Our laboratory customers fill 96-well plates well by well with single-channel pipettes, which is slow and tires the hand.
We want to sell them a hand-held, eight-channel manual air-displacement pipette for 0.5 to 10 µL.

1. It draws and delivers eight equal volumes at once. It is settable from 0.5 to 10 µL in steps of 0.05 µL or finer, with a readout. ISO 8655-2 applies: at 10 µL the mean error is at most 0.24 µL.
2. A set volume must not shift during a series. The laboratory must be able to recalibrate with one common hand tool, without opening the pipette.
3. Channels are 9 mm apart. Our disposable tips need a cone 3.1 mm across at its end, widening 0.07 mm per mm. They seat 5 mm deep with 0.04 mm of press on the diameter. Their collars are 4.8 mm across and 4 mm high.
4. One push of at most 60 N seats all eight tips, even from a rack 0.5 mm out of level along the row.
5. The thumb travels at most 18 mm. It needs at most 15 N to measure, 40 N to expel the last drop and 30 N to release the tips.
6. A hurried thumb puts 40 N on the plunger and 35 N on the tip release. Nothing may break.
7. The row of tips turns to any angle against the hand, and comes off the handle by hand for cleaning.
8. The whole pipette is steamed at 121 °C for 20 minutes and wiped with 70% ethanol.
9. Without tips it is at most 300 mm long, to suit the autoclave trays, and weighs at most 230 g.
10. We expect 5,000 a year, at a works cost of at most 70 euros each.
11. The maker is a plastics moulder with a small turning shop and hand assembly. Hand-trimmed gates stand up to 0.5 mm proud, and large matching pieces can differ by 0.2 mm over their length.

**Design reasoning**

**Eight small strokes that must be alike**

The hard end of the range is 0.5 µL, so I start with the pistons. One large piston feeding eight tips through branches would be cheap, but the channels would share their air, and a blocked tip would make its neighbours draw too much. I take eight pistons on one bar.

Their diameter is a trade between thumb travel and resolution. A 0.8 mm piston has 0.503 mm² and needs 19.9 mm for 10 µL, over the 18 mm limit before any blow-out. A 1.5 mm piston needs only 5.7 mm, but then 0.5 µL is 0.28 mm of stroke and every bit of play counts double. At 1.01 mm the area is 0.801 mm², and 12.5 mm sweeps 10.0 µL. With 2.5 mm of blow-out the thumb travels 15 mm. An M8 screw of 1.25 mm lead then gives 1 µL a turn, which makes a simple counter possible.

The bar must stay level. One reamed guide, 18.5 mm long, runs on a 2.5 mm shaft with 0.03 mm of play. The farthest channel is 49.5 mm from it and can sit 49.5 x 0.03 / 18.5 = 0.08 mm off level. The second shaft runs in a slot, so an error in the shafts' spacing cannot bind the bar. The bar is PPS-GF40 with two skirts for stiffness.

Each piston slides through a stationary 1 x 1 mm FKM O-ring in a 2.75 mm gland. The squeeze is 1 - (2.75 - 1.01) / 2 = 0.13 mm, or 13%.

**Seating and stripping the tips**

With a rigid row, a rack 0.5 mm out of level costs 0.5 x 0.07 = 0.035 mm of the 0.04 mm press at one end, so that end leaks. Each cylinder therefore slides 2 mm against its own spring of 2.2 N/mm, preloaded by 1.5 mm. After 1 mm of retreat a cone pushes with 2.2 x 2.5 = 5.5 N, and one that has moved only 0.5 mm still pushes with 4.4 N. All eight take 44 N, plus about 5 N of seal drag at most.

At a friction of 0.2, the taper's slope of 0.035 makes a tip let go at 5.5 x (0.2 - 0.035) / (0.2 + 0.035) = 3.9 N. Eight together, with about 5.6 N from the return springs, need 37 N, and the limit is 30. So the ejector bar has pads stepped by 0.25 mm, and the tips come off in pairs.

The button cannot push this bar directly, because the row must turn. Its rod pushes a round collar about the neck, and the collar pushes a yoke at any angle. The yoke's spine ends in a tongue 3 mm thick that snaps into the bar. With 35 N on the row's centreline the lever is 11.7 mm. Between the prongs' slots the section is 10.2 x 3 mm, so the stress is 35 x 11.7 / 15.3 = 27 MPa. That is about where PP yields, so the yoke is PPS-GF40.

**Setting, stops and thumb force**

The bottom of the stroke stays fixed and the screw moves the upper stop. A flange pressed on the plunger rod rests against the end of the volume screw. Pressed down, it meets a washer that a preloaded spring holds against the volume nut: the first stop. Past that the washer moves 2.5 mm to a ledge in the spring cup.

One spring of 0.2 N/mm in the neck returns pistons and plunger together. A second spring of the same 45.5 mm fitted length in the handle would take the pipette from 268 to 314 mm, over the tray's limit. The spring gives 9.4 N at the first stop; I estimate 2.9 N of seal drag, so 12.3 N. The blow-out spring adds 13.4 N at once, a clear step for the thumb, and the second stop comes at 32.2 N.

A hexagonal rod lets the knob turn the screw while the plunger slides. But a thumb that twists the knob would also turn the volume, so friction alone is not enough. A lock ring slides 3 mm up into 40 splines on the thumbwheel, one for each 0.025 µL. A scale along the handle would need 0.06 mm per 0.05 µL, which nobody can read. I use three drums with carry pinions instead.

For calibration the wheel holds a clamp with an M3 set screw, reached through a side window. With the wheel locked and the screw slack, the knob turns rod and volume screw while the counter stands; 3.6° is 0.01 µL.

**What gets moulded, and in what**

Turning the eight cylinders and eight seal retainers at even 2 euros each, my guess, would take 32 of the 70 euros. They are moulded in PVDF, which slides well and bears steam and ethanol. Each cylinder's mould parts at its flange, so no seam crosses the sealing cone.

The handle is PP: aluminium has three times the density, and the limit is 230 g. Neck, pushrod, spring cup and coupling nut carry steady spring or clamping load through the autoclave, so they are PEI. The volume nut is anodised aluminium and the rods and volume screw are turned from 303 stainless. The pistons are headed from 304 wire and ground.

The housing is two PP-GF30 shells with 1.8 mm walls. Because they can differ by 0.2 mm in length, only one spigot by the neck fits closely, with 0.08 mm of play. A peg in an upright slot at the nose sets the angle. The other three spigots have 0.5 mm.

Gate stubs get room where they would foul: 0.5 mm flats on pushrod and neck, a relief in the counter rings over the pinions' gates, and a recess in the counter window's lower edge. O-rings, tapping and set screws, shafts and the M6 washer are bought.

**Putting it together**

Seals and retainers go into the cylinders and pistons onto the bar. The neck takes coupling nut, yoke spring, swivel O-ring, return spring and pushrod; screwing on the bar shuts the spring in. This set, with shafts, cone springs and cylinders, is laid in the back shell, whose rib gives the springs whole seats. The front shell closes it with six screws, and yoke and ejector bar follow.

In the handle go the volume nut with its screw, then the counter, timed on the bench. The ejector, top cap and window follow, then from below the rod, washer, blow-out spring and spring cup. Knob and cap come next, and last the manifold.

**Check against the brief**

1. Range and steps: met; the stops lie at 0.2 and 10.3 µL and the steps are 0.025 µL. Swept volume is 10.0 µL; delivered error is to be tested by weighing. The weak spot is 0.5 µL: the stroke is 0.625 mm, and a bar that swings from one lean to the other would change it by 2 x 0.08 = 0.16 mm, or 26%. The bar's guide must become longer or closer unless weighing shows that the lean stays put. The drums are moulded with ticks only. A UV laser, a bought service, marks the figures 0 to 9 beside the ticks, on the fastest drum at every second one. They are 2 mm high, as the counter rings' faces have 3 - 0.5 = 2.5 mm; how well they read, also after steaming, is to be tested.
2. Recalibrating: met, with one 1.5 mm hexagon key. Holding is to be tested at 0.5 µL: the splines lock the wheel, but the play in the two hexagons, the splines and the lock ring's key still lets the screw turn about 5.5° either way, or 0.015 µL.
3. Pitch and cone: met as drawn. If a gland moulds 0.06 mm over size, the seal's squeeze falls to 10%, which a leak test must catch. With a cord also 0.08 mm under size, as the usual trade tolerance allows, only 0.02 mm is left, so O-rings of closer cord tolerance must be specified.
4. Seating: about 50 N, met on paper; sealing is to be tested.
5. Travel 15 mm: met. Measuring is 12.3 N, and the thickest O-rings could bring it to 14.8 N, just under, but on an estimated drag and a spring without tolerance: not shown. The closer cords should lower it; the spring's load tolerance has still to be set. A return spring 2 mm longer when free would add 2 x 0.2 = 0.4 N and come to 15.2 N with such rings, just over. At the top of the stroke this one still has 6.9 N against their 5.4 N of drag; the 14.8 N, and whether the spring lifts the pistons briskly against such rings, are to be tested. Expelling is 32.2 N, or 35 N with those rings: met. Tip release I estimate at 17 to 24 N; to be tested.
6. Hurried thumb: 27 MPa in the tongue, and 40 / 21.5 = 1.9 MPa on the spring cup's ledge. Both are low for their materials; the ejector bar's PP socket and the rest of the path are to be tested.
7. Turning and removal: met. The coupling nut's flutes are bare only while the ejector is held down, so removal takes both hands.
8. Steam and ethanol: to be tested. The press fits in PP may relax. The volume nut's matters most, since a nut that turns shifts the volume: if its knurl loses grip, the nut needs a key in the handle.
9. Length 268 mm: met. Mass is estimated at 200 g, to be weighed.
10. Not costed, so the 70 euros are not shown: moulds spread over the yearly 5,000, turning, bought parts and assembly have to be added up before release. The moulded cylinders and retainers, one mould for both counter rings and the bought standard parts serve the aim.
11. Gates and mismatch: met by the flats, reliefs, recess and loose spigots. The counter window has only 0.15 mm of room, and a trimmed gate can take 0.5 mm, so with a plain edge it might not go in. The recess for its gate is 0.6 mm deep; a small notch shows there.

design.py (build123d, millimetres) builds the pieces and their assembly, and ends with product, the parts list, where each made piece names the folder of its shop programs. Part 1 of 2:

FILE: design.py
"""Eight-channel air-displacement pipette, 0.5 to 10 microlitres, set to 10.0 and locked.
Pieces are drawn upright: z runs from the tip cones to the thumb knob, +x to the finger hook."""
from functools import cache
from math import acos, cos, pi, radians, sin, tan

from build123d import *


DRAFT = 0.6
SLOPE = tan(radians(DRAFT))
VESTIGE = 0.5  # the most that a trimmed gate stands proud
TILT, ROLL, LIFT = 5.17, 24, 9.39

# Metering: 1 microlitre a turn
CHANNELS, PITCH, PISTON_D = 8, 9, 1.01
SCREW_D, LEAD = 8, 1.25
FLANK_PLAY, CREST_PLAY = 0.1, 0.03  # off the volume screw's diameters (class 6g), so that it runs in the anodised nut
STROKE, BLOW_OUT = 10 * LEAD, 2.5
OVERRUN, SET_TRAVEL = 0.3 * LEAD, 9.8 * LEAD  # stops at 10.3 and 0.2 leave room to calibrate
LOCK_TRAVEL, EJECT_TRAVEL, RETREAT = 3, 7, 2
CHANNEL_Y = [PITCH * (i - (CHANNELS - 1) / 2) for i in range(CHANNELS)]

# Manifold, heights from the cones' ends
CONE_D, CONE_TAPER, CONE_L, TIP_SEAT = 3.1, 0.07, 12, 5  # tip cone 10
TIP_L, TIP_TAPER_L, TIP_COLLAR, TIP_WALL, TIP_OPENING = 31, 8, (4.8, 4), 0.25, 0.35  # tip 10; collar: diameter, height
TIP_PRESS, TIP_LAND, TIP_RELIEF, TIP_OFF = 0.04, 0.4, 0.06, 8  # press and relief on the diameter; TIP_OFF: well clear of the cone
BAR_FACE, BAR_TOP, NOSE, NOSE_R, STEP = 9.5, 24.8, 14.2, 4.7, 25
PADS = [(y, TIP_SEAT + 1.25 + 0.25 * (abs(y) // PITCH)) for y in CHANNEL_Y]  # ends 1.25 to 2 above the seated tips
WALL, NOTCH, NOTCH_W, ROOF = 1.8, 92, 21.6, 98.5
SHELL_ROWS = [(24, 38.8, 11), (62, 42.7, 11.4), (102, 42, 11.4)]  # height, half width, half thickness
FULLNESS = 2.8
SHELL_SCREWS = [(-38, 88), (-17, 91), (17, 91), (38, 88)]
NOSE_SCREWS, NOSE_PEG = [(side * 2 * PITCH, 20) for side in (-1, 1)], (0, 20)  # inside the ejector bar
SPIGOT, SCREW_FLOOR, PILOT, SCREW_CLEAR, RECESS_D = 1, 1.4, 1.53, 2.2, 4  # ISO 273 coarse, with as much room for the head
SOCKET_D, PEG_SLOT, PEG_H, CLOSE, FREE = 4.1, (2.6, 2.1), 2, 0.08, 0.5  # play of what locates the shells, and of the other spigots
SCREW_SEATS = [(y, z, SPIGOT + SCREW_FLOOR) for y, z in SHELL_SCREWS] + [(y, z, SCREW_FLOOR) for y, z in NOSE_SCREWS]
CYL_SEAT, CYL_FLANGE, CYL_TOP, BORE_WAIST, CONE_SPRING = 27, 28.5, 36, 17, 37.3
SEAL_RING, GLAND, GLAND_D, GLAND_L = (1, 1), 32.4, 2.75, 1  # metric O-ring, squeezed 13%
GUIDE_RIB, SPRING_RIB, RIB, STOP_RIB, ROOT_R = CYL_FLANGE + RETREAT, 45.5, 2.2, 1.6, WALL / 2
SHAFT_D, SHAFT_L, SHAFT_Y, GUIDE_BORE, GUIDE_TOP = 2.5, 40, 18, 2.53, 10
SHAFT_END = SPRING_RIB + SHAFT_L + 0.5
CARRIER, CARRIER_T, SKIRT, PISTON_L, HEAD_D, HEAD_T = 72, 3.5, 5, 43, 2.2, 0.8
CLIP_T, CLIP_SET, CLIP_Y, CLIP_X, CLIP_HOLE = 0.3, 0.25, 2 * PITCH, 2.6, 2.1
CLIP_SCREWS = [(CLIP_X, side * CLIP_Y + k * PITCH) for side in (-1, 1) for k in (-1, 1)]
NECK_D, JOURNAL_D, NECK_FOOT, NUT_LIP, NECK_SPIGOT, DOG_W, DOG_H = 14, 11, 75.2, 123, 12, 2.4, 1.3
BEARING_TOP, BEARING_END, SWIVEL_RING, SWIVEL_GAP = NOTCH + 0.3, NOTCH - WALL - 0.3, (JOURNAL_D, 1.5), 1.25
PUSH_FOOT, PUSH_SEAT, PUSH_HEAD = NECK_FOOT - 0.8, NECK_FOOT + WALL, 122.5  # the neck's foot keeps the pistons in their seals
SLEEVE, SLEEVE_R, YOKE_PLATE, YOKE_TOP = NOTCH + 1.5 + EJECT_TRAVEL, 10.5, 113, 116.5
YOKE_SEAT, YOKE_LIFT, WAIST_D = YOKE_TOP - 2, 3, 12.4  # lifted to the neck's waist, the yoke comes off forward
SPINE_W, SPINE_IN, SPINE_OUT = 23, 11.7, 15
TONGUE, TONGUE_IN, TONGUE_W, TONGUE_END, TONGUE_TOP, BARB = 3, 10.2, 14.8, 12.7, 32, 14.6

# Handle, heights from its foot
FOOT, TOP, EJECT_SHOULDER = 136, 108, 89.5
GRIP_ROWS = [(-6, 17.8, 12.8, 12), (30, 20.2, 12.8, 12.4), (66, 22.2, 12.9, 12.8), (90, 22.4, 12.9, 12.9), (TOP + 1, 22, 12.9, 12.9)]  # height, back, front, half width
HOOK_ROWS = [(3, 101.5, 0, 14, 24.6), (11.5, 102.3, 0, 11.6, 23), (17, 104, 5, 7, 21), (23, 103, 22, 5.2, 19),
             (27.7, 99.3, 58, 4.2, 17), (29.2, 95, 88, 3.6, 14), (29, 92.7, 103, 2.2, 8)]  # x, height, lean, thickness, width
SEAM = [(-3, 106.6), (1, 105.7), (7, 104.9), (14, 105.2), (21, 104.8)]
PLUG_X, PLUG_END = 14.3, 102.3
GROOVES, GROOVE_0, GROOVE_PITCH, SLANT = 8, 5.5, 8.4, 12
WINDOW, WINDOW_TOP, WINDOW_W = 68, 103, 13
BORE_D, COUPLING_D, COUPLING_PITCH, BULKHEAD, NUT_TOP = 21.6, 18, 1, 31, 34
SEAT, CUP_FLOOR, CUP_END, WASHER_T, FLANGE_T = 8.5, -7, -10.5, 1.6, 2.5
CUP_THREAD, CUP_SCREW, CUP_SCREW_D, KEYWAYS, KEYWAY_R = SEAT - CUP_END - 0.6, 6.2, 2.5, 6, 7.8
NUT_THREAD, NUT_FLUTES = (CUP_END - 1, -3.5), 12
THREAD_CLEAR = COUPLING_D / 2 - 0.6  # what lies behind an inside thread stays within its crests
SCREW_END = SEAT + STROKE + FLANGE_T
SCREW_HEAD = NUT_TOP + SET_TRAVEL
SCREW_TOP = SCREW_HEAD + 1.5
NUT_D, NUT_BORE, NUT_SPIGOT, SCREW_HEAD_D, FLANGE_D = 14, 9.6, 11, 10, 9
ROD_D, ROD_AF, ROD_END, HEX_TOP, ROD_TOP = 3, 3.5, -11, 106.5, 128.5  # hexagon and ends
FLANGE_BORE, FLANGE_FIT = 3.175, 3.21  # reamed 1/8 inch, pressed on
RING_BORE, RING_FIT, RING_T, RING_SEAT = 6, 6.04, 1.9, 2  # reamed, pressed on the screw
NUT_STEP, NUT_WAIST = SCREW_END + RING_SEAT + OVERRUN, (11.6, 3, 16.5)  # waist: diameter, from, to
HEX_BORE, HEX_L, CLEAR_D = ROD_AF + 0.06, 10, 4.2
CLAMP, CLAMP_D, CLAMP_BORE, CLAMP_H, CLAMP_SCREW, SET_SCREW_L = 88.8, 13, 7, 6, 3, 5
SLEEVE_D, SLEEVE_END, SLEEVE_TOP = CLAMP_BORE - 0.04, 86, 105.7
MODULE, RING_TEETH, PINION_TEETH, RING_PITCH, DRUM_D, DRUM_H = 0.6, 20, 8, 6.3, 14.8, 3
COUNTER, PLATE, PINION_X, PIN_D, PIN_L, PIN_SEAT = 50, 1.5, -MODULE * (RING_TEETH + PINION_TEETH) / 2, 1.5, 20, 5
LENS_W, LENS_H, LENS_FOOT = 10, 15.3, 7.6
LOCK_END, WHEEL, WHEEL_TOP, WHEEL_D, FLUTES = 68.3, 87, 101.6, 20, 36
SPLINES, SPLINE_ROOT, SPLINE_TIP, SPLINE_L, DRAG, DRAG_RING = 40, 7, 7.7, 2.8, 75, (7, 1.5)
KNOB, KNOB_D, KNOB_TOP = 123, 25, 130.5
EJECTOR_D, EJECTOR_X, EJECTOR_END, EJECTOR_TOP = 2.5, -13.8, -9.5, 103
BUTTON = 104.5
STEM_END, SPRING_TOP, KNURL_L = 85.5, 96, 6

# Stainless springs: wire, outside diameter, active coils, free length, fitted length
SPRINGS = {"Blow-out spring": (1, 10, 5, 19.5, SEAT - WASHER_T - CUP_FLOOR),
           "Pushrod spring": (0.7, 7.6, 32, 80, PUSH_HEAD - PUSH_SEAT),  # returns pistons and plunger alike
           "Cone spring": (0.6, 5, 6, 9.7, SPRING_RIB - CONE_SPRING),
           "Ejector spring": (0.45, 4, 56, 111, SPRING_TOP - 0.5),
           "Yoke spring": (1, 16.4, 6, 29, YOKE_SEAT - BEARING_TOP)}
THREADS = {name: {"male": male, "d": d, "pitch": pitch, "from": [0, 0, z0], "to": [0, 0, z1]} for name, male, d, pitch, z0, z1 in (
    ("Handle", False, COUPLING_D, COUPLING_PITCH, 0, SEAT + 1), ("Spring cup", True, COUPLING_D, COUPLING_PITCH, 0, CUP_THREAD),
    ("Coupling nut", False, COUPLING_D, COUPLING_PITCH, *NUT_THREAD), ("Volume screw", True, SCREW_D, LEAD, RING_SEAT, SCREW_HEAD - SCREW_END - 2),
    ("Volume nut", False, SCREW_D, LEAD, NUT_STEP - SEAT, NUT_TOP - SEAT))}


def turned(*points):
    """A body of revolution about z from (radius, height) corners."""
    with BuildPart() as body:
        with BuildSketch(Plane.XZ):
            Polygon(*points, align=None)
        revolve(axis=Axis.Z)
    return body.part


def peg(d, z0, z1):
    """A drafted round, d across at z0 and narrowing toward z1."""
    return turned((0, z0), (d / 2, z0), (d / 2 - SLOPE * abs(z1 - z0), z1), (0, z1))


def oval(z, back, front, half, n=2.0, x=0.0):
    """A smooth section at height z, from x - back to x + front; n is 2 for an ellipse and more for a fuller one."""
    points = []
    for k in range(24):
        c, s = cos(radians(15 * k + 37.5)), sin(radians(15 * k + 37.5))
        r = (abs(c) ** n + abs(s) ** n) ** (-1 / n)
        points.append((x + (front if c > 0 else back) * r * c, half * r * s, z))
    return Face(Wire([Edge.make_spline(points, periodic=True, parameters=list(range(25)))]))


def lofted(sections, ruled=False):
    return Solid.make_loft([s.outer_wire() for s in sections], ruled)


def dee(z, back, end, half):
    """A section on the ejector side: flat at x = -back, round at x = -end."""
    with BuildSketch(Plane.XY.offset(z)) as section:
        with BuildLine():
            Polyline((half - end, -half), (-back, -half), (-back, half), (half - end, half))
            ThreePointArc((half - end, half), (-end, 0), (half - end, -half))
        make_face()
    return section.sketch.face()


def across(*points):
    """A side view of (x, height) corners, drawn out across the whole handle."""
    with BuildPart() as body:
        with BuildSketch(Plane.XZ):
            Polygon(*points, align=None)
        extrude(amount=60, both=True)
    return body.part


def tooth(teeth, tip, backlash=0.16):
    """One involute tooth along +x."""
    base, root = MODULE * teeth / 2 * cos(radians(20)), MODULE * (teeth / 2 - 1.25)

    def flank(r):
        roll = acos(min(base / r, 1))
        half = (pi / 2 - backlash / MODULE) / teeth + tan(radians(20)) - radians(20) - tan(roll) + roll
        return r * cos(half), r * sin(half)
    with BuildSketch() as shape:
        with BuildLine():
            Polyline((root - 0.2, 0), flank(root - 0.2), flank(base))
            ThreePointArc(flank(base), flank((base + tip) / 2), flank(tip))
            Line(flank(tip), (flank(tip)[0], 0))
            mirror(about=Plane.XZ)
        make_face()
    return shape.sketch


def spline(root, tip, base, land, z0, z1):
    """One lock tooth along +x, from z0 to z1; that end is a 60 degree point, which cams the wheel into mesh."""
    shoulder = z1 + (z0 - z1) / abs(z0 - z1) / tan(radians(30))
    with BuildPart() as pointed:
        with BuildSketch(Plane.XY.offset(z0)):
            Polygon((root, -base / 2), (tip, -land / 2), (tip, land / 2), (root, base / 2), align=None)
        extrude(amount=z1 - z0, dir=(0, 0, 1))
        with BuildSketch(Plane.YZ):
            Polygon((-1, z0), (1, z0), (1, shoulder), (0, z1), (-1, shoulder), align=None)
        extrude(amount=10, both=True, mode=Mode.INTERSECT)
    return pointed.part


def star(count, inner, outer, land):
    """Corners of a ring of flutes, one crest on +x."""
    steps = [(-land, outer), (land, outer), (0.5 - land, inner), (0.5 + land, inner)]
    return [(r * cos(2 * pi * (k + f) / count), r * sin(2 * pi * (k + f) / count)) for k in range(count) for f, r in steps]


# ---- Handle ----

def grip(inset=0.0):
    return lofted([oval(z, back - inset, front - inset, half - inset) for z, back, front, half in GRIP_ROWS])


@cache
def handle_form():
    """The outside of the handle with its finger hook."""
    hook = lofted([Pos(x, 0, z) * Rot(0, 90 + lean, 0) * oval(0, t / 2, t / 2, w / 2, 3) for x, z, lean, t, w in HOOK_ROWS])
    with BuildPart() as form:
        add(grip())
        add(hook)
        split(bisect_by=Plane.XY.offset(TOP), keep=Keep.BOTTOM)
    return form.part


def above_seam(lower=0.0):
    with BuildPart() as room:
        with BuildSketch(Plane.XZ.shift_origin((0, 0, -lower))):
            with BuildLine():
                Spline(*SEAM)
                Polyline(SEAM[-1], (SEAM[-1][0], TOP + 30), (SEAM[0][0], TOP + 30), SEAM[0])
            make_face()
        extrude(amount=60, both=True)
    return room.part


def below_foot(higher=0.0):
    return across((60, higher), (-3, higher), (-22, higher - 5.5), (-60, higher - 5.5), (-60, -40), (60, -40))


def bore_r(z):
    return BORE_D / 2 - SLOPE * (TOP - z)


def cover_plug(more=0.0):
    """The hook cover's plug; its pocket is a little tighter, and deeper by more to take the gate."""
    with BuildPart() as plug:
        with BuildSketch(Plane.XY.offset(PLUG_END - more)):
            with Locations((PLUG_X, 0)):
                SlotOverall(12 - more / 10, 3 - more / 10, rotation=90)
        extrude(amount=3.5 + more)
    return plug.part


@cache
def upper_room():
    """The bore, the ejector's channel with the ledge that stops its button, and the relief for the button's head."""
    ledge = STEM_END - EJECT_TRAVEL
    with BuildPart() as room:
        add(lofted([dee(0.5, 3, 16.3, 6.1), dee(ledge, 3, 19, 6.95)], True))
        add(turned((0, 0), (10.6, 0), (bore_r(NUT_TOP) + 0.05, NUT_TOP), (0, NUT_TOP)), mode=Mode.SUBTRACT)
        add(lofted([dee(ledge, 3, 20.5, 7), dee(TOP + 30, 3, 21.1, 7.6)], True))
        add(turned((0, NUT_TOP), (bore_r(NUT_TOP), NUT_TOP), (bore_r(TOP + 30), TOP + 30), (0, TOP + 30)))
        with BuildPart() as relief:
            with BuildSketch(Plane.XY.offset(EJECT_SHOULDER)):
                Polygon((-9.6, -6), (-9.6, 6), (-7, 15), (-40, 15), (-40, -15), (-7, -15), align=None)
            extrude(amount=TOP + 30 - EJECT_SHOULDER, taper=-DRAFT)
            fillet(relief.edges().group_by(Axis.Z)[0].sort_by(Axis.X)[-3:], 3.5)
    return room.part


def lower_room():
    """Coupling thread and the seat of the volume nut."""
    r = COUPLING_D / 2
    return turned((0, -8), (11.2, -8), (11.1, 0), (r, 0), (r, SEAT + 1), (THREAD_CLEAR, SEAT + 1), (THREAD_CLEAR - 0.2, BULKHEAD),
                  (NUT_SPIGOT / 2 - 0.04, BULKHEAD), (NUT_SPIGOT / 2 - 0.04, NUT_TOP), (0, NUT_TOP))


def lens_opening(reach=14.0):
    return Pos(8, 0, COUNTER) * Box(reach - 8, LENS_W, LENS_H, align=(Align.MIN, Align.CENTER, Align.MIN))


@cache
def handle_moulding():
    with BuildPart() as grooves:
        for k in range(GROOVES):
            with Locations(Pos(0, 0, GROOVE_0 + k * GROOVE_PITCH) * Rot(0, -SLANT, 0) * Pos(-16, 0, 0)):
                Box(30, 40, 1)
        add(grip(0.45), mode=Mode.SUBTRACT)
    with BuildPart() as window:
        with BuildSketch(Plane.XZ.offset(5)) as outline:
            with Locations((1, (WINDOW + WINDOW_TOP) / 2)):
                Rectangle(WINDOW_W, WINDOW_TOP - WINDOW)
            fillet(outline.vertices().group_by(Axis.Y)[0], WINDOW_W / 2 - 1)
            fillet(outline.vertices().group_by(Axis.Y)[-1], 1.5)
        extrude(amount=10, taper=-1)
        mirror(about=Plane.XZ)
    with BuildPart() as handle:
        add(handle_form())
        for cut in (below_foot(), above_seam(), grooves.part, upper_room(), lower_room(), window.part, lens_opening(), cover_plug(VESTIGE + 0.1)):
            add(cut, mode=Mode.SUBTRACT)
        add(Pos(EJECTOR_X, 0, 0) * peg(EJECTOR_D + 0.35, -5, 1), mode=Mode.SUBTRACT)
    return handle.part


@cache
def make_handle():
    with BuildPart() as handle:
        add(handle_moulding())
        with BuildSketch(Plane.YZ), Locations((0, CUP_SCREW)):
            Circle(CUP_SCREW_D / 2)  # tapped for the spring cup's set screw
        extrude(amount=15, mode=Mode.SUBTRACT)
    return handle.part


@cache
def make_hook_cover():  # its plug is the shear joint of an ultrasonic weld
    with BuildPart() as cover:
        add(handle_form())
        add(above_seam(), mode=Mode.INTERSECT)
        add(peg(BORE_D + 1, TOP + 1, 100), mode=Mode.SUBTRACT)
        add(cover_plug())
    return cover.part


@cache
def make_top_cap():
    skirt, r, hub, ledge = WHEEL_TOP + 0.2 - TOP, bore_r(WHEEL_TOP) - 0.08, SLEEVE_D / 2 + 0.1, WINDOW_TOP - TOP - 0.1
    with BuildPart() as cap:  # its hub is the wheel's upper bearing
        add(turned((hub, -4.5), (hub, -2), (2.3, -2), (2.3, -0.5), (4.8, -0.5), (5.6, 1.3), (11, 1.3), (11.5, 0.8), (11.5, 0), (r + 0.08, 0),
                   (r, skirt), (r - 1.2, skirt), (r - 1.3, -0.3), (6.8, -0.3), (6.2, -2), (hub + 1.35, -2), (hub + 1.25, -4.5)))
        with BuildPart(mode=Mode.PRIVATE) as barbs:  # they catch under the side windows' upper edges
            add(turned((r - 0.5, skirt), (r, skirt), (r + 0.55, ledge - 0.2), (r + 0.55, ledge), (r - 0.5, ledge)))
            Box(9, 30, 30, mode=Mode.INTERSECT)
        add(barbs.part)
        with Locations((0, 0, 1.3)), PolarLocations(11.3, 2, start_angle=-45):
            Box(1.2, 3.5, 3, mode=Mode.SUBTRACT)  # pry notches
    return cap.part


@cache
def make_counter_window():  # a channel whose barbed legs snap behind the handle's wall, stand on the counter frame and hold it down
    half, foot = LENS_W / 2 - 0.08, LENS_FOOT + 0.15
    with BuildPart() as lens:
        with BuildSketch():
            Circle(12.8)
            Circle(11.7, mode=Mode.SUBTRACT)
            with Locations((10, 0)):
                Rectangle(10, 2 * half, mode=Mode.INTERSECT)
            Polygon((foot, half - 0.9), (11.3, half - 1.05), (11.3, half), (8.55, half), (8.55, half + 0.5), (8.4, half + 0.5), (foot, half - 0.05), align=None)
            mirror(about=Plane.XZ)
            with Locations((12.8, 0)):
                Rectangle(0.4, 0.4, mode=Mode.SUBTRACT)  # index line
        extrude(amount=LENS_H - 0.15)
        with Locations((12.2, 0, 0)):
            Box(2, 3, 2 * (VESTIGE + 0.1), mode=Mode.SUBTRACT)  # a recess keeps the gate off the opening's edge
    return lens.part


# ---- Volume setting ----

@cache
def make_volume_nut():  # M8, knurled spigot
    thread, shoulder, top, r = NUT_STEP - SEAT, BULKHEAD - SEAT, NUT_TOP - SEAT, NUT_D / 2
    waist, low, high = NUT_WAIST
    return turned((NUT_BORE / 2, 0), (r, 0), (r, low), (waist / 2, low), (waist / 2, high), (r, high), (r, shoulder), (NUT_SPIGOT / 2, shoulder),
                  (NUT_SPIGOT / 2, top - 0.4), (NUT_SPIGOT / 2 - 0.4, top), (SCREW_D / 2, top), (SCREW_D / 2, thread), (NUT_BORE / 2, thread))


@cache
def make_stop_ring():
    return turned((RING_BORE / 2, 0), (FLANGE_D / 2, 0), (FLANGE_D / 2, RING_T), (RING_BORE / 2, RING_T))


@cache
def make_volume_screw():  # M8
    head, top, r, fit = SCREW_HEAD - SCREW_END, SCREW_TOP - SCREW_END, SCREW_D / 2, RING_FIT / 2
    with BuildPart() as screw:
        add(turned((0, 0), (fit - 0.15, 0), (fit, 0.15), (fit, RING_SEAT), (r - 0.6, RING_SEAT), (r, RING_SEAT + 0.6), (r, head - 2),
                   (r - 0.85, head - 2), (r - 0.85, head), (SCREW_HEAD_D / 2, head), (SCREW_HEAD_D / 2, top), (0, top)))
        with BuildSketch():
            RegularPolygon(HEX_BORE / 2, 6, major_radius=False)
        extrude(amount=top, mode=Mode.SUBTRACT)
        with Locations((0, 0, top)):
            Hole(CLEAR_D / 2, top - HEX_L)
    return screw.part


@cache
def make_plunger_rod():  # knurled for the knob
    r, seat, hexagon, top = ROD_D / 2, SEAT + STROKE - ROD_END, HEX_TOP - ROD_END, ROD_TOP - ROD_END
    fit = FLANGE_FIT / 2
    with BuildPart() as rod:
        with BuildSketch():
            RegularPolygon(ROD_AF / 2, 6, major_radius=False)
        extrude(amount=top)
        add(turned((0, 0), (r - 0.3, 0), (r, 0.3), (r, seat - 0.4), (fit, seat), (fit, seat + FLANGE_T), (ROD_AF, seat + FLANGE_T),
                   (ROD_AF, hexagon), (r, hexagon), (r, top - 0.3), (r - 0.3, top), (0, top)), mode=Mode.INTERSECT)
    return rod.part


@cache
def make_stop_flange():
    with BuildPart() as flange:
        Cylinder(FLANGE_D / 2, FLANGE_T, align=(Align.CENTER, Align.CENTER, Align.MIN))
        Hole(FLANGE_BORE / 2)
    return flange.part


@cache
def make_calibration_sleeve():  # with the clamp's screw slack, the knob turns it, rod and volume screw while the locked counter stands
    top, r = SLEEVE_TOP - SLEEVE_END, SLEEVE_D / 2
    with BuildPart() as sleeve:
        add(turned((0, 0), (r - 0.3, 0), (r, 0.3), (r, top - 0.3), (r - 0.3, top), (0, top)))
        with BuildSketch():
            RegularPolygon(HEX_BORE / 2, 6, major_radius=False)
        extrude(amount=top, mode=Mode.SUBTRACT)
        with Locations((0, 0, top)):
            Hole(CLEAR_D / 2, top - HEX_L)
    return sleeve.part


@cache
def make_calibration_clamp():  # knurled into the wheel; at every whole microlitre its set screw faces the far window
    with BuildPart() as clamp:
        Cylinder(CLAMP_D / 2, CLAMP_H, align=(Align.CENTER, Align.CENTER, Align.MIN))
        Hole(CLAMP_BORE / 2)
        with BuildSketch(Plane.XZ), Locations((0, CLAMP_H / 2)):
            Circle(CLAMP_SCREW / 2)
        extrude(amount=-CLAMP_D, mode=Mode.SUBTRACT)
    return clamp.part


@cache
def make_thumbwheel():
    end, rings, groove, seat = COUNTER - PLATE - WHEEL, COUNTER + 3 * RING_PITCH - 1.1 - WHEEL, DRAG - WHEEL, SLEEVE_END - WHEEL
    top, r, floor, bore, fit = WHEEL_TOP - WHEEL, WHEEL_D / 2, CLAMP - WHEEL, SLEEVE_D / 2 + 0.08, CLAMP_D / 2 - 0.04
    root, pilot = DRAG_RING[0] / 2 + 0.05, -SPLINE_L - 0.45
    with BuildPart() as wheel:
        with BuildSketch():
            Polygon(*star(FLUTES, r - 0.5, r, 0.2), align=None)
        extrude(amount=top, taper=DRAFT)
        add(turned((0, end), (2.9, end), (3.2, end + 0.3), (3.2, end + PLATE), (3.84, end + PLATE), (4, rings), (4.53, rings), (4.6, groove - 0.9),
                   (root, groove - 0.9), (root, groove + 0.9), (4.65, groove + 0.9), (4.68, groove + 2), (4.8, groove + 3), (4.87, pilot),
                   (SPLINE_ROOT - 0.45, pilot), (SPLINE_ROOT, -SPLINE_L), (SPLINE_ROOT, 0), (0, 0)))  # stem
        with PolarLocations(0, SPLINES):
            add(spline(SPLINE_ROOT - 0.1, SPLINE_TIP, 0.8, 0.36, 0, -SPLINE_L))
        add(turned((0, end), (2.15, end), (2.55, seat), (bore, seat), (bore, floor), (fit, floor), (fit, floor + CLAMP_H), (r - 2.25, floor + CLAMP_H + 1.5),
                   (r - 2.15, top), (0, top)), mode=Mode.SUBTRACT)
        with BuildSketch(Plane.XZ), Locations((0, floor + CLAMP_H / 2)):
            Circle(CLAMP_SCREW / 2 + 0.15)  # for the calibration screw and its key
        extrude(amount=-WHEEL_D, mode=Mode.SUBTRACT)
        with Locations((0, 0, end + PLATE)), PolarLocations(4.3, 2):
            Box(2, 8, 6, mode=Mode.SUBTRACT)  # flats for the drive ring
    return wheel.part


@cache
def make_lock_ring():
    top, crest, r = WHEEL - 0.1 - LOCK_END, DRAG + LOCK_TRAVEL / 2 - LOCK_END, WHEEL_D / 2
    floor, hub, bore = top - SPLINE_L - 0.5, LOCK_TRAVEL - 0.3, SPLINE_TIP + 0.12
    with BuildPart() as ring:  # its hub slides on the wheel's stem at both ends, and the waist between clicks over the O-ring
        add(turned((8.1, 0), (r - 0.5, 0), (r - 0.5, 3.5), (r, 4), (r, top), (bore, top), (bore, floor), (5.35, floor), (4.95, floor - 0.7), (4.89, crest + 1.2),
                   (4.78, crest), (4.89, crest - 1.2), (4.89, crest - 2.2), (4.69, crest - 3.4), (4.66, hub), (6.2, hub), (6.35, floor - 1.7), (7.9, floor - 1.7)))
        with PolarLocations(0, SPLINES, start_angle=180 / SPLINES):
            add(spline(bore + 0.1, SPLINE_ROOT + 0.12, 0.82, 0.26, floor, top))
        for k in range(10):
            z = 5.2 + 1.35 * k
            add(turned((r - 0.3, z), (r + 0.1, z - 0.45), (r + 0.1, z + 0.45)), mode=Mode.SUBTRACT)
        with BuildPart(mode=Mode.PRIVATE) as key:
            add(turned((r - 1, 0.5), (r + 1.4, 0.5), (r + 1.4, 3.3), (r - 1, 3.3)))
            with Locations((-r, 0, 0)):
                Box(10, 13.3, 10, mode=Mode.INTERSECT)
        add(key.part)
    return ring.part


@cache
def make_counter_frame():
    plate, floor, top = COUNTER - PLATE - NUT_TOP, COUNTER - NUT_TOP, LOCK_END - LOCK_TRAVEL - NUT_TOP
    r = bore_r(NUT_TOP) - 0.08
    with BuildPart() as frame:
        add(turned((8.2, 0), (r, 0), (r + SLOPE * floor, floor), (r - 0.05, top), (8.1, top), (7.9, floor), (3.3, floor), (3.3, plate), (8, plate)))
        with BuildSketch(Plane.XY.offset(floor)):
            Polygon((-14, -5.2), (0, -5.2), (0, -3.9), (LENS_FOOT, -3.9), (LENS_FOOT, -9), (14, -9), (14, 0), (-14, 0), align=None)
            mirror(about=Plane.XZ)
        extrude(amount=top, taper=-DRAFT, mode=Mode.SUBTRACT)
        with Locations((-8.9, 0, floor - 1)):
            Box(4.4, 12.9, 2)  # keys it in the ejector's channel
        add(Pos(PINION_X, 0, 0) * peg(4, floor, floor - PIN_SEAT - 1.5))
        with Locations((PINION_X, 0, floor)):
            Hole(PIN_D / 2 - 0.01, PIN_SEAT)
    return frame.part


def counter_ring(ticks):
    """A drum with its ticks, a locking disc, and two carry teeth beside the disc's notch."""
    tip, root, step = 6.4, MODULE * (RING_TEETH / 2 - 1.25), 360 / RING_TEETH
    with BuildPart() as ring:
        Cylinder(DRUM_D / 2, DRUM_H, align=(Align.CENTER, Align.CENTER, Align.MIN))
        with Locations((0, 0, DRUM_H)), PolarLocations(DRUM_D / 2, ticks):
            Box(0.4, 0.4, 2, mode=Mode.SUBTRACT)
        with BuildSketch(Plane.XY.offset(DRUM_H)):
            Circle(tip)
            Polygon((0, 0), *[(-9 * cos(radians(a * step)), -9 * sin(radians(a * step))) for a in (0.5, 1.5)], align=None, mode=Mode.SUBTRACT)
        extrude(amount=1)
        with BuildSketch(Plane.XY.offset(DRUM_H)):
            Circle(root)
            with PolarLocations(0, 2, start_angle=180 + step / 2, angular_range=2 * step):
                add(tooth(RING_TEETH, tip - 0.02))
        extrude(amount=2)
    return ring.part


def drum_bore():
    """With a lead-in for the wheel's stem."""
    return turned((0, -2), (4.06, -2), (4.06, DRUM_H + 1.4), (4.5, DRUM_H + 2), (0, DRUM_H + 2))


@cache
def make_drive_ring():
    with BuildPart() as ring:
        add(counter_ring(20))
        add(drum_bore(), mode=Mode.SUBTRACT)
        with BuildSketch(Plane.XZ):  # two keys, ramped toward the stem's flats
            Polygon((3.35, 0), (4.5, 0), (4.5, 2.8), (4.1, 2.8), (3.35, 2), align=None)
            mirror(about=Plane.YZ)
        extrude(amount=2.5, both=True)
    return ring.part


@cache
def make_counter_ring():
    with BuildPart() as ring:
        add(counter_ring(10))
        with BuildSketch():
            Circle(MODULE * (RING_TEETH / 2 - 1.25))
            with PolarLocations(0, RING_TEETH, start_angle=180 / RING_TEETH):
                add(tooth(RING_TEETH, 6.4))
        extrude(amount=DRUM_H + 2.05 - RING_PITCH)
        with BuildSketch():
            Circle(DRUM_D / 2)
            Circle(6.45, mode=Mode.SUBTRACT)
        extrude(amount=VESTIGE, mode=Mode.SUBTRACT)  # a relief that passes over the pinion's gate
        add(drum_bore(), mode=Mode.SUBTRACT)
    return ring.part


@cache
def make_pinion():  # four long teeth ride on the locking disc
    with BuildPart() as pinion:
        for count, start, height in ((PINION_TEETH // 2, 45, 0), (PINION_TEETH, 0, 1.1)):
            with BuildSketch(Plane.XY.offset(height)):
                Circle(MODULE * (PINION_TEETH / 2 - 1.25))
                with PolarLocations(0, count, start_angle=start):
                    add(tooth(PINION_TEETH, MODULE * (PINION_TEETH / 2 + 1)))
            extrude(amount=RING_PITCH - DRUM_H - 0.2 - height)
        Hole(PIN_D / 2 + 0.05)
    return pinion.part


@cache
def make_pinion_pin():  # knurled at its lower end
    return make_pin(PIN_D, PIN_L)


def keyways():
    """One of them takes the set screw that keeps the spring cup from unscrewing."""
    with BuildPart() as ways:
        with BuildSketch(Plane.XY.offset(CUP_SCREW - CUP_END - 1.6)), PolarLocations(KEYWAY_R + 1.5, KEYWAYS):
            Rectangle(3, CUP_SCREW_D + 0.15)
        extrude(amount=SEAT, taper=-DRAFT)
    return ways.part


@cache
def make_spring_cup():  # M18 x 1; its ledge is the second stop
    r, floor, top = COUPLING_D / 2, CUP_FLOOR - CUP_END, SEAT - CUP_END
    ledge, socket = top - WASHER_T - BLOW_OUT, DOG_H + 0.2
    with BuildPart() as cup:
        add(turned((NECK_SPIGOT / 2 + 0.05, 0), (r, 0), (r, CUP_THREAD), (r - 0.8, CUP_THREAD), (r - 0.8, top), (6.2, top), (6.15, ledge), (5.4, ledge),
                   (5.25, floor), (ROD_D / 2 + 0.15, floor), (ROD_D / 2 + 0.15, socket), (NECK_SPIGOT / 2 + 0.05, socket)))
        Box(2 * r + 1, DOG_W + 0.1, 2 * socket, mode=Mode.SUBTRACT)  # notches for a spanner and for the neck's dogs
        add(keyways(), mode=Mode.SUBTRACT)
    return cup.part


@cache
def make_knob():
    r, top, hole = KNOB_D / 2, KNOB_TOP - KNOB, ROD_D / 2 - 0.04
    return turned((hole, 0), (3.8, 0), (4.5, 0.8), (4.7, 3), (6.5, 4), (r - 1.2, 4.4), (r - 0.05, 5.4), (r, top), (r - 1.5, top), (r - 1.5, top - 0.3),
                  (r - 1.05, top - 0.85), (r - 1.15, 5.9), (3.3, 5.6), (3.2, top), (0, top), (0, ROD_TOP - KNOB), (hole, ROD_TOP - KNOB))


@cache
def make_knob_cap():  # its bead snaps under the knob's lip
    r = KNOB_D / 2
    with BuildPart() as cap:
        with BuildSketch(Plane.XZ):
            with BuildLine():
                Polyline((0, 1.6), (0, 0.2), (r - 2.7, 0), (r - 2.6, -1.5), (r - 1.55, -1.5), (r - 1.12, -1.05), (r - 1.12, -0.82), (r - 1.56, -0.28), (r - 1.56, 0), (r - 0.2, 0), (r - 0.3, 0.7))
                TangentArc((0, 1.6), (r - 0.3, 0.7), tangent=(1, 0))
            make_face()
        revolve(axis=Axis.Z)
    return cap.part


# ---- Ejector ----

def button_pocket():
    return lofted([dee(STEM_END - BUTTON - 1, 5, 18.8, 5.5), dee(4.2, 5, 18.5, 5.25)], True) - peg(KNOB_D + 3.6, 10, 0)


@cache
def make_ejector_button():
    with BuildPart() as button:
        add(lofted([dee(0, 9.5, 22.4, 9.8), dee(9, 9.65, 21.8, 9.4)], True))
        with BuildSketch(Plane.XZ):
            with BuildLine():
                ThreePointArc((-5, 8), (-15, 7.3), (-24, 2.2))
                Polyline((-24, 2.2), (-24, 12), (-5, 12), (-5, 8))
            make_face()
        extrude(amount=12, both=True, mode=Mode.SUBTRACT)
        fillet(button.faces().sort_by(Axis.Z)[-1].edges().sort_by(Axis.X)[:-1], 1.6)
        add(lofted([dee(STEM_END - BUTTON, 11.1, 20.15, 6.7), dee(0, 10.9, 20.35, 6.9)], True))
        add(button_pocket(), mode=Mode.SUBTRACT)
        add(Pos(EJECTOR_X, 0, 0) * peg(5.1, 5, SPRING_TOP - BUTTON))  # the rod's boss
        add(peg(KNOB_D + 0.9, 10, 0), mode=Mode.SUBTRACT)
        with Locations((EJECTOR_X, 0, EJECTOR_TOP - BUTTON)):
            Cylinder(EJECTOR_D / 2 - 0.04, 10, align=(Align.CENTER, Align.CENTER, Align.MAX), mode=Mode.SUBTRACT)
    return button.part


@cache
def make_ejector_rod():  # knurled at both ends
    r, top = EJECTOR_D / 2, EJECTOR_TOP - EJECTOR_END
    return turned((0, 0), (r - 0.3, 0), (r, 0.3), (r, top - 0.3), (r - 0.3, top), (0, top))


@cache
def make_ejector_collar():
    end = YOKE_TOP - FOOT
    rows = [(end, 12.9, 12.7), (end + 3, 14.6, 13.9), (end + 8, 16.1, 14.4), (end + 13, 16.3, 13.7), (0, 16.1, 12.4)]  # height, back, radius
    with BuildPart() as collar:
        add(lofted([oval(z, back, r, r) for z, back, r in rows]))
        add(below_foot(), mode=Mode.INTERSECT)
        with BuildSketch(Plane.XZ):
            with BuildLine():
                Polyline((-8.5, -1), (-8.5, 2), (20, 2), (20, -7), (-1, -7))
                TangentArc((-1, -7), (-8.5, -1), tangent=(-1, 0))
            make_face()
        extrude(amount=20, both=True, mode=Mode.SUBTRACT)
        add(turned((0, end), (11, end), (11.25, 2), (0, 2)), mode=Mode.SUBTRACT)
        with Locations((EJECTOR_X, 0, 0)):
            Hole(EJECTOR_D / 2 - 0.04, -EJECTOR_END)
    return collar.part


def spine_section(inner):
    """The crowned spine, from x = -inner outward; its underside is drafted both ways."""
    half, edge = SPINE_W / 2, -inner - SLOPE * SPINE_W / 2
    with BuildSketch() as section:
        with BuildLine():
            Polyline((0.7 - SPINE_OUT, half), (edge, half), (-inner, 0), (edge, -half), (0.7 - SPINE_OUT, -half))
            ThreePointArc((0.7 - SPINE_OUT, -half), (-SPINE_OUT, 0), (0.7 - SPINE_OUT, half))
        make_face()
        fillet(section.vertices().group_by(Axis.X)[0], 1.5)
    return section.sketch


def yoke_room(more=0.0):
    """The sleeve's inside, open to the rear so that the yoke goes on over its spring."""
    r = SPRINGS["Yoke spring"][1] / 2 + 0.25 + more
    with BuildPart() as room:
        with BuildSketch(Plane.XY.offset(SLEEVE - 1)):
            Circle(r)
            Polygon((0, -r), (30, -r - 30 * SLOPE), (30, r + 30 * SLOPE), (0, r), align=None)
        extrude(amount=YOKE_SEAT - SLEEVE + 1 + more)
    return room.part


@cache
def make_ejector_yoke():
    half, outer, lean = TONGUE_W / 2, -TONGUE_IN - TONGUE, SLOPE * (BAR_TOP - BAR_FACE)
    with BuildPart() as tongue:  # the barbs of its two prongs are ramped both ways, so that the bar pulls off by hand
        with BuildSketch(Plane.YZ):
            Polygon((0, TONGUE_END), (4.9, TONGUE_END), (5.1, BAR_TOP), (half - 1.2, BAR_TOP), (half - 1.15, BARB - 2.3), (half - 0.2, BARB - 2.3),
                    (half + 0.55, BARB - 0.85), (half + 0.55, BARB - 0.55), (half, BARB), (half, TONGUE_TOP), (0, TONGUE_TOP), align=None)
            mirror(about=Plane.YZ)
        extrude(amount=SPINE_OUT, both=True)
        add(across((outer + lean, BAR_FACE), (-TONGUE_IN - lean, BAR_FACE), (-TONGUE_IN, BAR_TOP), (-TONGUE_IN, TONGUE_TOP - 4), (-SPINE_IN - 0.3, TONGUE_TOP),
                   (outer, TONGUE_TOP), (outer, BAR_TOP)), mode=Mode.INTERSECT)
    with BuildPart() as yoke:
        with BuildSketch(Plane.XY.offset(YOKE_PLATE)):
            Circle(12.3)
            with Locations((-6.1, 0)):
                Rectangle(12.2, SPINE_W - 0.6)
        extrude(amount=YOKE_TOP - YOKE_PLATE)
        for side in (-1, 1):
            split(bisect_by=Plane((0, 0, YOKE_PLATE), z_dir=(0, side * SLOPE, 1)))
        extrude(Pos(0, 0, BAR_TOP) * spine_section(SPINE_IN), amount=YOKE_TOP - BAR_TOP, dir=(0, 0, 1))
        add(tongue.part)
        with BuildSketch(Plane.XY.offset(SLEEVE)):
            Circle(SLEEVE_R)
            split(bisect_by=Plane.YZ.offset(4.5), keep=Keep.BOTTOM)
        extrude(amount=YOKE_PLATE + 1 - SLEEVE)
        with Locations((-11, 0, YOKE_PLATE - 4)):
            Box(3, 1.6, 10)
        add(yoke_room(), mode=Mode.SUBTRACT)
        with BuildSketch(Plane.XY.offset(YOKE_SEAT)):  # a keyhole that passes the neck's waist only
            Circle(NECK_D / 2 + 0.15)
            Rectangle(15, WAIST_D + 0.3, align=(Align.MIN, Align.CENTER))
        extrude(amount=YOKE_TOP - YOKE_SEAT, mode=Mode.SUBTRACT)
    return yoke.part


@cache
def make_ejector_bar():
    floor, slot = BAR_FACE + WALL, -TONGUE_IN - TONGUE / 2
    with BuildPart() as socket:  # the spine's end, rounded off toward the tips
        with BuildSketch(Plane.XZ) as side:
            with Locations((-SPINE_OUT, BAR_FACE)):
                Rectangle(SPINE_OUT, BAR_TOP - BAR_FACE, align=Align.MIN)
            fillet(side.vertices().group_by(Axis.X)[0].sort_by(Axis.Y)[0], 5)
        extrude(amount=SPINE_W, both=True)
        extrude(Pos(0, 0, BAR_TOP) * spine_section(8), amount=BAR_TOP - BAR_FACE, dir=(0, 0, -1), taper=1, mode=Mode.INTERSECT)
    with BuildPart() as room:
        add(lofted([oval(floor, 8.6, 8.6, 36.8, FULLNESS), oval(BAR_TOP + 1, 9.2, 9.2, 37.2, FULLNESS)], True))
        with BuildSketch(Plane.XY.offset(BAR_FACE)), Locations((slot, 0)):
            Rectangle(TONGUE + 4.8, TONGUE_W + 5)  # backs the tongue
        extrude(amount=BAR_TOP, taper=DRAFT, mode=Mode.SUBTRACT)
    with BuildPart() as bar:
        add(lofted([oval(BAR_FACE, 10.4, 10.4, 38.6, FULLNESS), oval(BAR_TOP, 10.9, 10.9, 38.9, FULLNESS)], True))
        fillet(bar.faces().sort_by(Axis.Z)[0].edges(), 2)
        add(socket.part)
        add(room.part, mode=Mode.SUBTRACT)
        for y, end in PADS:  # stepped pads strip the tips in pairs
            with Locations((0, y, 0)):
                add(peg(6.6, BAR_FACE, end))
                add(turned((0, end), (2, end), (2.15, floor), (0, floor)), mode=Mode.SUBTRACT)
        with BuildSketch(Plane.XY.offset(BAR_TOP)), Locations((slot, 0)):  # socket and catches for the yoke
            Rectangle(TONGUE + 0.1, TONGUE_W + 0.4)
        extrude(amount=TONGUE_END - 0.2 - BAR_TOP, taper=DRAFT, mode=Mode.SUBTRACT)
        with BuildSketch(Plane.XY.offset(BAR_FACE)), Locations((slot, 0.5 - TONGUE_W / 2), (slot, TONGUE_W / 2 - 0.5)):
            Rectangle(TONGUE + 0.1, 2.8)
        extrude(amount=BARB - BAR_FACE, taper=DRAFT, mode=Mode.SUBTRACT)
    return bar.part


# ---- Manifold ----

def plan(x, inset, drop):
    """The housing's outline in its own plane, at depth x, with its roof lower by drop."""
    low, top = STEP + inset - x * SLOPE, ROOF - drop - 1.15 * inset
    with BuildSketch(Plane.YZ.offset(x)) as outline:
        with BuildLine():
            Polyline((45, top - 15), (45, low), (-45, low), (-45, top - 15))
            Spline([(y, top - fall) for y, fall in ((-45, 15), (-40, 5.5), (-28, 2), (0, 0), (28, 2), (40, 5.5), (45, 15))])
        make_face()
    return outline.sketch.face()


@cache
def hull(inset):
    """Half the housing, on the side x < 0, less a wall of inset."""
    with BuildPart() as half:
        add(lofted([oval(z, t + 1 - inset, t + 1 - inset, w - inset, FULLNESS, 1) for z, w, t in SHELL_ROWS]))
        add(lofted([plan(0, inset, 0), plan(-6.5, inset, 1.5), plan(-13, inset, 5)]), mode=Mode.INTERSECT)
        fillet(half.edges().sort_by(Axis.Z)[-2], 2.5 - inset)
        with BuildSketch(Plane.YZ):
            with Locations((0, NOTCH + 10)):
                Rectangle(NOTCH_W + 2 * inset, 20 + 2 * inset)
        extrude(amount=-13, taper=-DRAFT, mode=Mode.SUBTRACT)
        with BuildPart(mode=Mode.PRIVATE) as nose:  # inside the ejector bar
            with BuildSketch(Plane.XY.offset(NOSE - 1)):
                SlotCenterToCenter(2 * CHANNEL_Y[-1], 2 * (NOSE_R - 0.85 * inset), rotation=90)
            extrude(amount=STEP - NOSE + 1.5 + inset)
            split(bisect_by=Plane.YZ, keep=Keep.BOTTOM)
            split(bisect_by=Plane((0, 0, NOSE + 0.85 * inset), z_dir=(SLOPE, 0, 1)))
        add(nose.part)
    return half.part


def boss(y, z, d, x0, x1):
    return Pos(0, y, z) * Rot(0, 90, 0) * peg(d, x0, x1)


def pilot_hole(y, z, seat):
    return boss(y, z, PILOT + 0.05, seat - SCREW_FLOOR, seat - 7.1)


def shell_openings():
    """Half-round passages for cylinders, pistons and shafts, the two bearings in which the neck swivels, and the pry notches."""
    r = JOURNAL_D / 2 + 0.06
    with BuildPart() as holes:
        for y in CHANNEL_Y:
            with Locations((0, y, 0)):
                add(turned((0, NOSE - 1), (2.15, NOSE - 1), (2.15, NOSE + 2), (2.3, NOSE + 2), (2.3, CYL_FLANGE), (3.12, CYL_FLANGE), (3.12, CYL_TOP), (0, CYL_TOP)))
        with BuildSketch(Plane.XY.offset(SPRING_RIB - 0.5)), Locations(*[(4, y) for y in CHANNEL_Y]):
            SlotCenterToCenter(8, 1.6)
        extrude(amount=RIB + 1)
        with BuildSketch(Plane.XY.offset(SPRING_RIB)), Locations((4, -SHAFT_Y), (4, SHAFT_Y)):
            SlotCenterToCenter(8, SHAFT_D)
        extrude(amount=SHAFT_END - SPRING_RIB)
        add(turned((0, NECK_FOOT), (r, NECK_FOOT), (r, BEARING_END - 1), (r + 0.25, BEARING_END - 1), (r + 0.25, BEARING_END), (r, BEARING_END + 0.25),
                   (r, BEARING_TOP + 1), (0, BEARING_TOP + 1)))
        with Locations((0, -43, 68), (0, 43, 68)):
            Box(1, 4, 3.5)
    return holes.part


def tongue_recess(more=0.0):
    """Room in the front shell for the root of the yoke's tongue, under the spine."""
    with BuildPart() as recess:
        with BuildSketch(Plane.YZ.offset(0.3 + more - TONGUE_IN)), Locations((0, STEP - 1)):
            Rectangle(TONGUE_W + 1 + 2 * more, TONGUE_TOP + YOKE_LIFT + 1 + more - STEP, align=(Align.CENTER, Align.MIN))
        extrude(amount=-6, taper=-DRAFT)
    return recess.part


def shell_bays(front):
    """The room between a shell's cross ribs, rounded where ribs and end walls meet the wall."""
    ribs = [(CYL_SEAT - STOP_RIB, STOP_RIB), (GUIDE_RIB, STOP_RIB)]  # the cylinders' flanges move between these
    if not front:
        ribs.append((SPRING_RIB, RIB))
    roots = [NOSE + 0.85 * WALL, NOTCH - WALL, *[z for low, t in ribs for z in (low, low + t)]]
    with BuildPart() as bays:
        add(hull(WALL))
        with BuildSketch(Plane.YZ):
            for low, t in ribs:
                with Locations((0, low)):
                    Rectangle(90, t, align=(Align.CENTER, Align.MIN))
        extrude(amount=-12, taper=-DRAFT, mode=Mode.SUBTRACT)
        if front:
            add(tongue_recess(WALL), mode=Mode.SUBTRACT)
        corners = [edge for edge in bays.edges() if edge.center().X < -1 and edge.length > 12]
        fillet([edge for edge in corners if any(abs(edge.center().Z - z) < 0.2 for z in roots)], ROOT_R)
    return bays.part


def shell(front):
    with BuildPart() as inside:  # short ribs and bosses
        with BuildSketch(Plane.YZ):
            with Locations(*[(y, SHAFT_END - RIB / 2) for y in (-SHAFT_Y, SHAFT_Y)]):
                Rectangle(7, RIB)
            with Locations(*[(y, z) for y in (-SHAFT_Y, SHAFT_Y) for z in (SPRING_RIB, SHAFT_END + 1)]):
                Rectangle(2, 5)  # end stops of the guide shafts
            with Locations(*[(1.08 * y, z) for y, z in SHELL_SCREWS[::3]]):
                Rectangle(4, 1.4)  # ties the corner bosses to the wall
            with Locations((0, NECK_FOOT + 0.4 + RIB / 2)):
                Rectangle(JOURNAL_D + 7, RIB)
        extrude(amount=-12, taper=-DRAFT)
        for y, z, _ in SCREW_SEATS:
            add(boss(y, z, 6.5 if front else 4.2, -12, 0))
        add(boss(*NOSE_PEG, 4.6, -12, 0))
        add(hull(WALL / 2), mode=Mode.INTERSECT)
    with BuildPart() as half:
        add(hull(0))
        add(shell_bays(front), mode=Mode.SUBTRACT)
        add(inside.part)
        with Locations((0, 0, BEARING_END)):  # flat faces for the neck's shoulder and the swivel's O-ring
            Cylinder(8.4, BEARING_TOP - BEARING_END, 180, rotation=(0, 0, 90), align=(Align.CENTER, Align.MIN, Align.MIN))
        if not front:  # the cone springs' rib reaches past the joint and gives them whole seats while the housing is open
            with BuildSketch(Plane.YZ), Locations((0, SPRING_RIB + RIB / 2)):
                Rectangle(2 * CHANNEL_Y[-1] + 6, RIB)
            extrude(amount=4.5, taper=DRAFT)
        add(shell_openings(), mode=Mode.SUBTRACT)
        if front:
            add(tongue_recess(), mode=Mode.SUBTRACT)
            for y, z in SHELL_SCREWS:
                add(boss(y, z, SOCKET_D, 0, -SPIGOT), mode=Mode.SUBTRACT)
            with BuildSketch(Plane.YZ), Locations(NOSE_PEG):
                SlotOverall(*PEG_SLOT, rotation=90)
            extrude(amount=-PEG_H, taper=DRAFT, mode=Mode.SUBTRACT)
        else:  # one spigot beside the neck and the peg in its slot locate the shells, whatever each has shrunk
            for (y, z), play in zip(SHELL_SCREWS, (FREE, CLOSE, FREE, FREE)):
                add(boss(y, z, SOCKET_D - play, 0, SPIGOT))
            add(boss(*NOSE_PEG, PEG_SLOT[1] - CLOSE, 0, PEG_H))
        for y, z, seat in SCREW_SEATS:
            if front:
                add(boss(y, z, RECESS_D, -13, -seat), mode=Mode.SUBTRACT)
                add(boss(y, z, SCREW_CLEAR, -seat, 1), mode=Mode.SUBTRACT)
            else:
                add(pilot_hole(y, z, seat), mode=Mode.SUBTRACT)
    return half.part


@cache
def make_front_shell():
    return shell(True)


@cache
def make_back_shell():
    return shell(False)


@cache
def make_cylinder():  # tip cone 10 at its lower end
    r, gland = CONE_D / 2, GLAND_D / 2
    return turned((0.77, 0), (r, 0), (r + CONE_TAPER * CONE_L / 2, CONE_L), (2.03, NOSE + 1.6), (2.15, CYL_SEAT), (3.8, CYL_SEAT), (3.8, CYL_FLANGE),
                  (3.05, CYL_FLANGE), (2.97, CYL_TOP), (gland + 0.36, CYL_TOP), (gland + 0.36, CYL_TOP - 0.8), (gland, CYL_TOP - 1.8), (gland, GLAND),
                  (0.77, GLAND), (0.64, BORE_WAIST), (0.62, BORE_WAIST))

@cache
def make_seal_retainer():  # its nose stands on the O-ring, so that the cone spring holds the seal still on its seat
    end, r, seat = GLAND + GLAND_L - CYL_TOP, GLAND_D / 2 - 0.04, CONE_SPRING - CYL_TOP
    return turned((0.56, end), (r, end), (r, -1.4), (r + 0.33, -0.5), (r + 0.33, 0.3), (2.95, 0.3), (2.95, seat), (1.85, seat), (1.8, seat + 1.5), (0.65, seat + 1.5))


@cache
def make_piston():
    r = PISTON_D / 2
    return turned((0, -PISTON_L), (r - 0.15, -PISTON_L), (r, 0.4 - PISTON_L), (r, 0), (HEAD_D / 2, 0), (HEAD_D / 2, HEAD_T), (0, HEAD_T))


@cache
def make_piston_bar():
    hub, half = PUSH_FOOT - CARRIER, CHANNEL_Y[-1] + 3
    with BuildPart() as bar:
        with BuildSketch():
            Polygon((-3.6, -half), (3.5, -half), (6.6, 3 - half), (6.6, half - 3), (3.5, half), (-3.6, half), align=None)
        extrude(amount=-CARRIER_T, taper=DRAFT)
        with BuildSketch(Plane.XY.offset(-CARRIER_T)):
            with Locations((-2.75, 0), (5.75, 0)):
                Rectangle(1.5, 2 * half - 7)
        extrude(amount=-SKIRT, taper=DRAFT)
        add(peg(6, 0, hub))
        add(peg(3.8, -CARRIER_T, hub - 3), mode=Mode.SUBTRACT)
        Hole(1)
        for y in (-SHAFT_Y, SHAFT_Y):
            with Locations((0, y, 0)):
                add(peg(5.4, -CARRIER_T, -CARRIER_T - SKIRT))
        with Locations((0, -SHAFT_Y, 0)):  # one long reamed guide keeps the bar level
            add(peg(5.4, 0, GUIDE_TOP))
            Hole(GUIDE_BORE / 2)
        with BuildSketch(), Locations((0, SHAFT_Y)):  # the other is slotted, so that the shafts' spacing cannot bind it
            SlotCenterToCenter(0.6, SHAFT_D + 0.08, rotation=90)
        extrude(amount=-CARRIER_T - SKIRT, taper=-DRAFT, mode=Mode.SUBTRACT)
        with Locations(*[(0, y, 0) for y in CHANNEL_Y]):
            CounterBoreHole(0.6, HEAD_D / 2 + 0.15, HEAD_T - CLIP_SET)
        with Locations(*CLIP_SCREWS):
            add(peg(5.4, -CARRIER_T, -7))
            Hole(PILOT / 2)
    return bar.part


def clip_outline():
    """A comb: four fingers for the pistons' heads and two lugs for the screws."""
    points = [(6.8, -14.3), (6.8, 14.3)]
    for k in range(3, -4, -1):
        y = k * PITCH / 2
        if k:
            reach, half = (-1.1, 0.8) if k % 2 else (CLIP_X - 2.1, 2.1)
            points += [(5, y + half), (reach, y + half), (reach, y - half), (5, y - half)]
    return points[:2] + points[3:-1]


@cache
def make_piston_clip():  # drawn flat; the pistons' heads lift its fingers by CLIP_SET
    with BuildPart() as clip:
        with BuildSketch() as blank:
            Polygon(*clip_outline(), align=None)
            fillet(blank.vertices(), 0.5)
            with Locations((CLIP_X, -PITCH), (CLIP_X, PITCH)):
                Circle(CLIP_HOLE / 2, mode=Mode.SUBTRACT)
        extrude(amount=CLIP_T)
    return clip.part


@cache
def make_pushrod():
    head, cup, r = PUSH_HEAD - PUSH_FOOT, FOOT + ROD_END - PUSH_FOOT, 4.15
    with BuildPart() as rod:
        add(turned((0, 7.2), (PILOT / 2, 7.2), (PILOT / 2, 0), (2.2, 0), (2.2, head), (r, head), (r, cup + 0.8), (2.4, cup + 0.8), (1.7, cup), (0, cup)))
        split(bisect_by=Plane.YZ.offset(r - VESTIGE), keep=Keep.BOTTOM)  # a flat keeps the gate off the neck's bore
    return rod.part


@cache
def make_neck():  # clamped and keyed to the handle; the shells swivel on its foot
    r, j, w, flange = NECK_D / 2, JOURNAL_D / 2, WAIST_D / 2, THREAD_CLEAR - 0.2
    collar, waist, face = BEARING_END - SWIVEL_GAP, YOKE_SEAT + YOKE_LIFT - 0.2, FOOT + CUP_END
    with BuildPart() as neck:
        add(turned((2.4, NECK_FOOT), (j - 0.4, NECK_FOOT), (j, NECK_FOOT + 0.4), (j, collar - 2), (r, collar - 1.4), (r, collar), (j, collar),
                   (j, BEARING_TOP), (r, BEARING_TOP), (r, waist - 0.6), (w, waist), (w, waist + 2.4), (r, waist + 3.2), (r, NUT_LIP), (flange, NUT_LIP),
                   (flange, face), (NECK_SPIGOT / 2, face), (NECK_SPIGOT / 2, face + DOG_H), (4.45, face + DOG_H), (3.95, PUSH_SEAT), (2.4, PUSH_SEAT)))
        with Locations((0, 0, face + DOG_H / 2)), PolarLocations(flange - 1.45, 2):
            Box(2.6, DOG_W, DOG_H)
        split(bisect_by=Plane.YZ.offset(flange - VESTIGE), keep=Keep.BOTTOM)  # a flat keeps the gate off the coupling nut
        with Locations((0, 0, face)), PolarLocations(flange, 2, start_angle=90):
            Box(3.4, DOG_W, 2 * (VESTIGE + 0.1), mode=Mode.SUBTRACT)  # reliefs for the spring cup's gate, either way round
    return neck.part
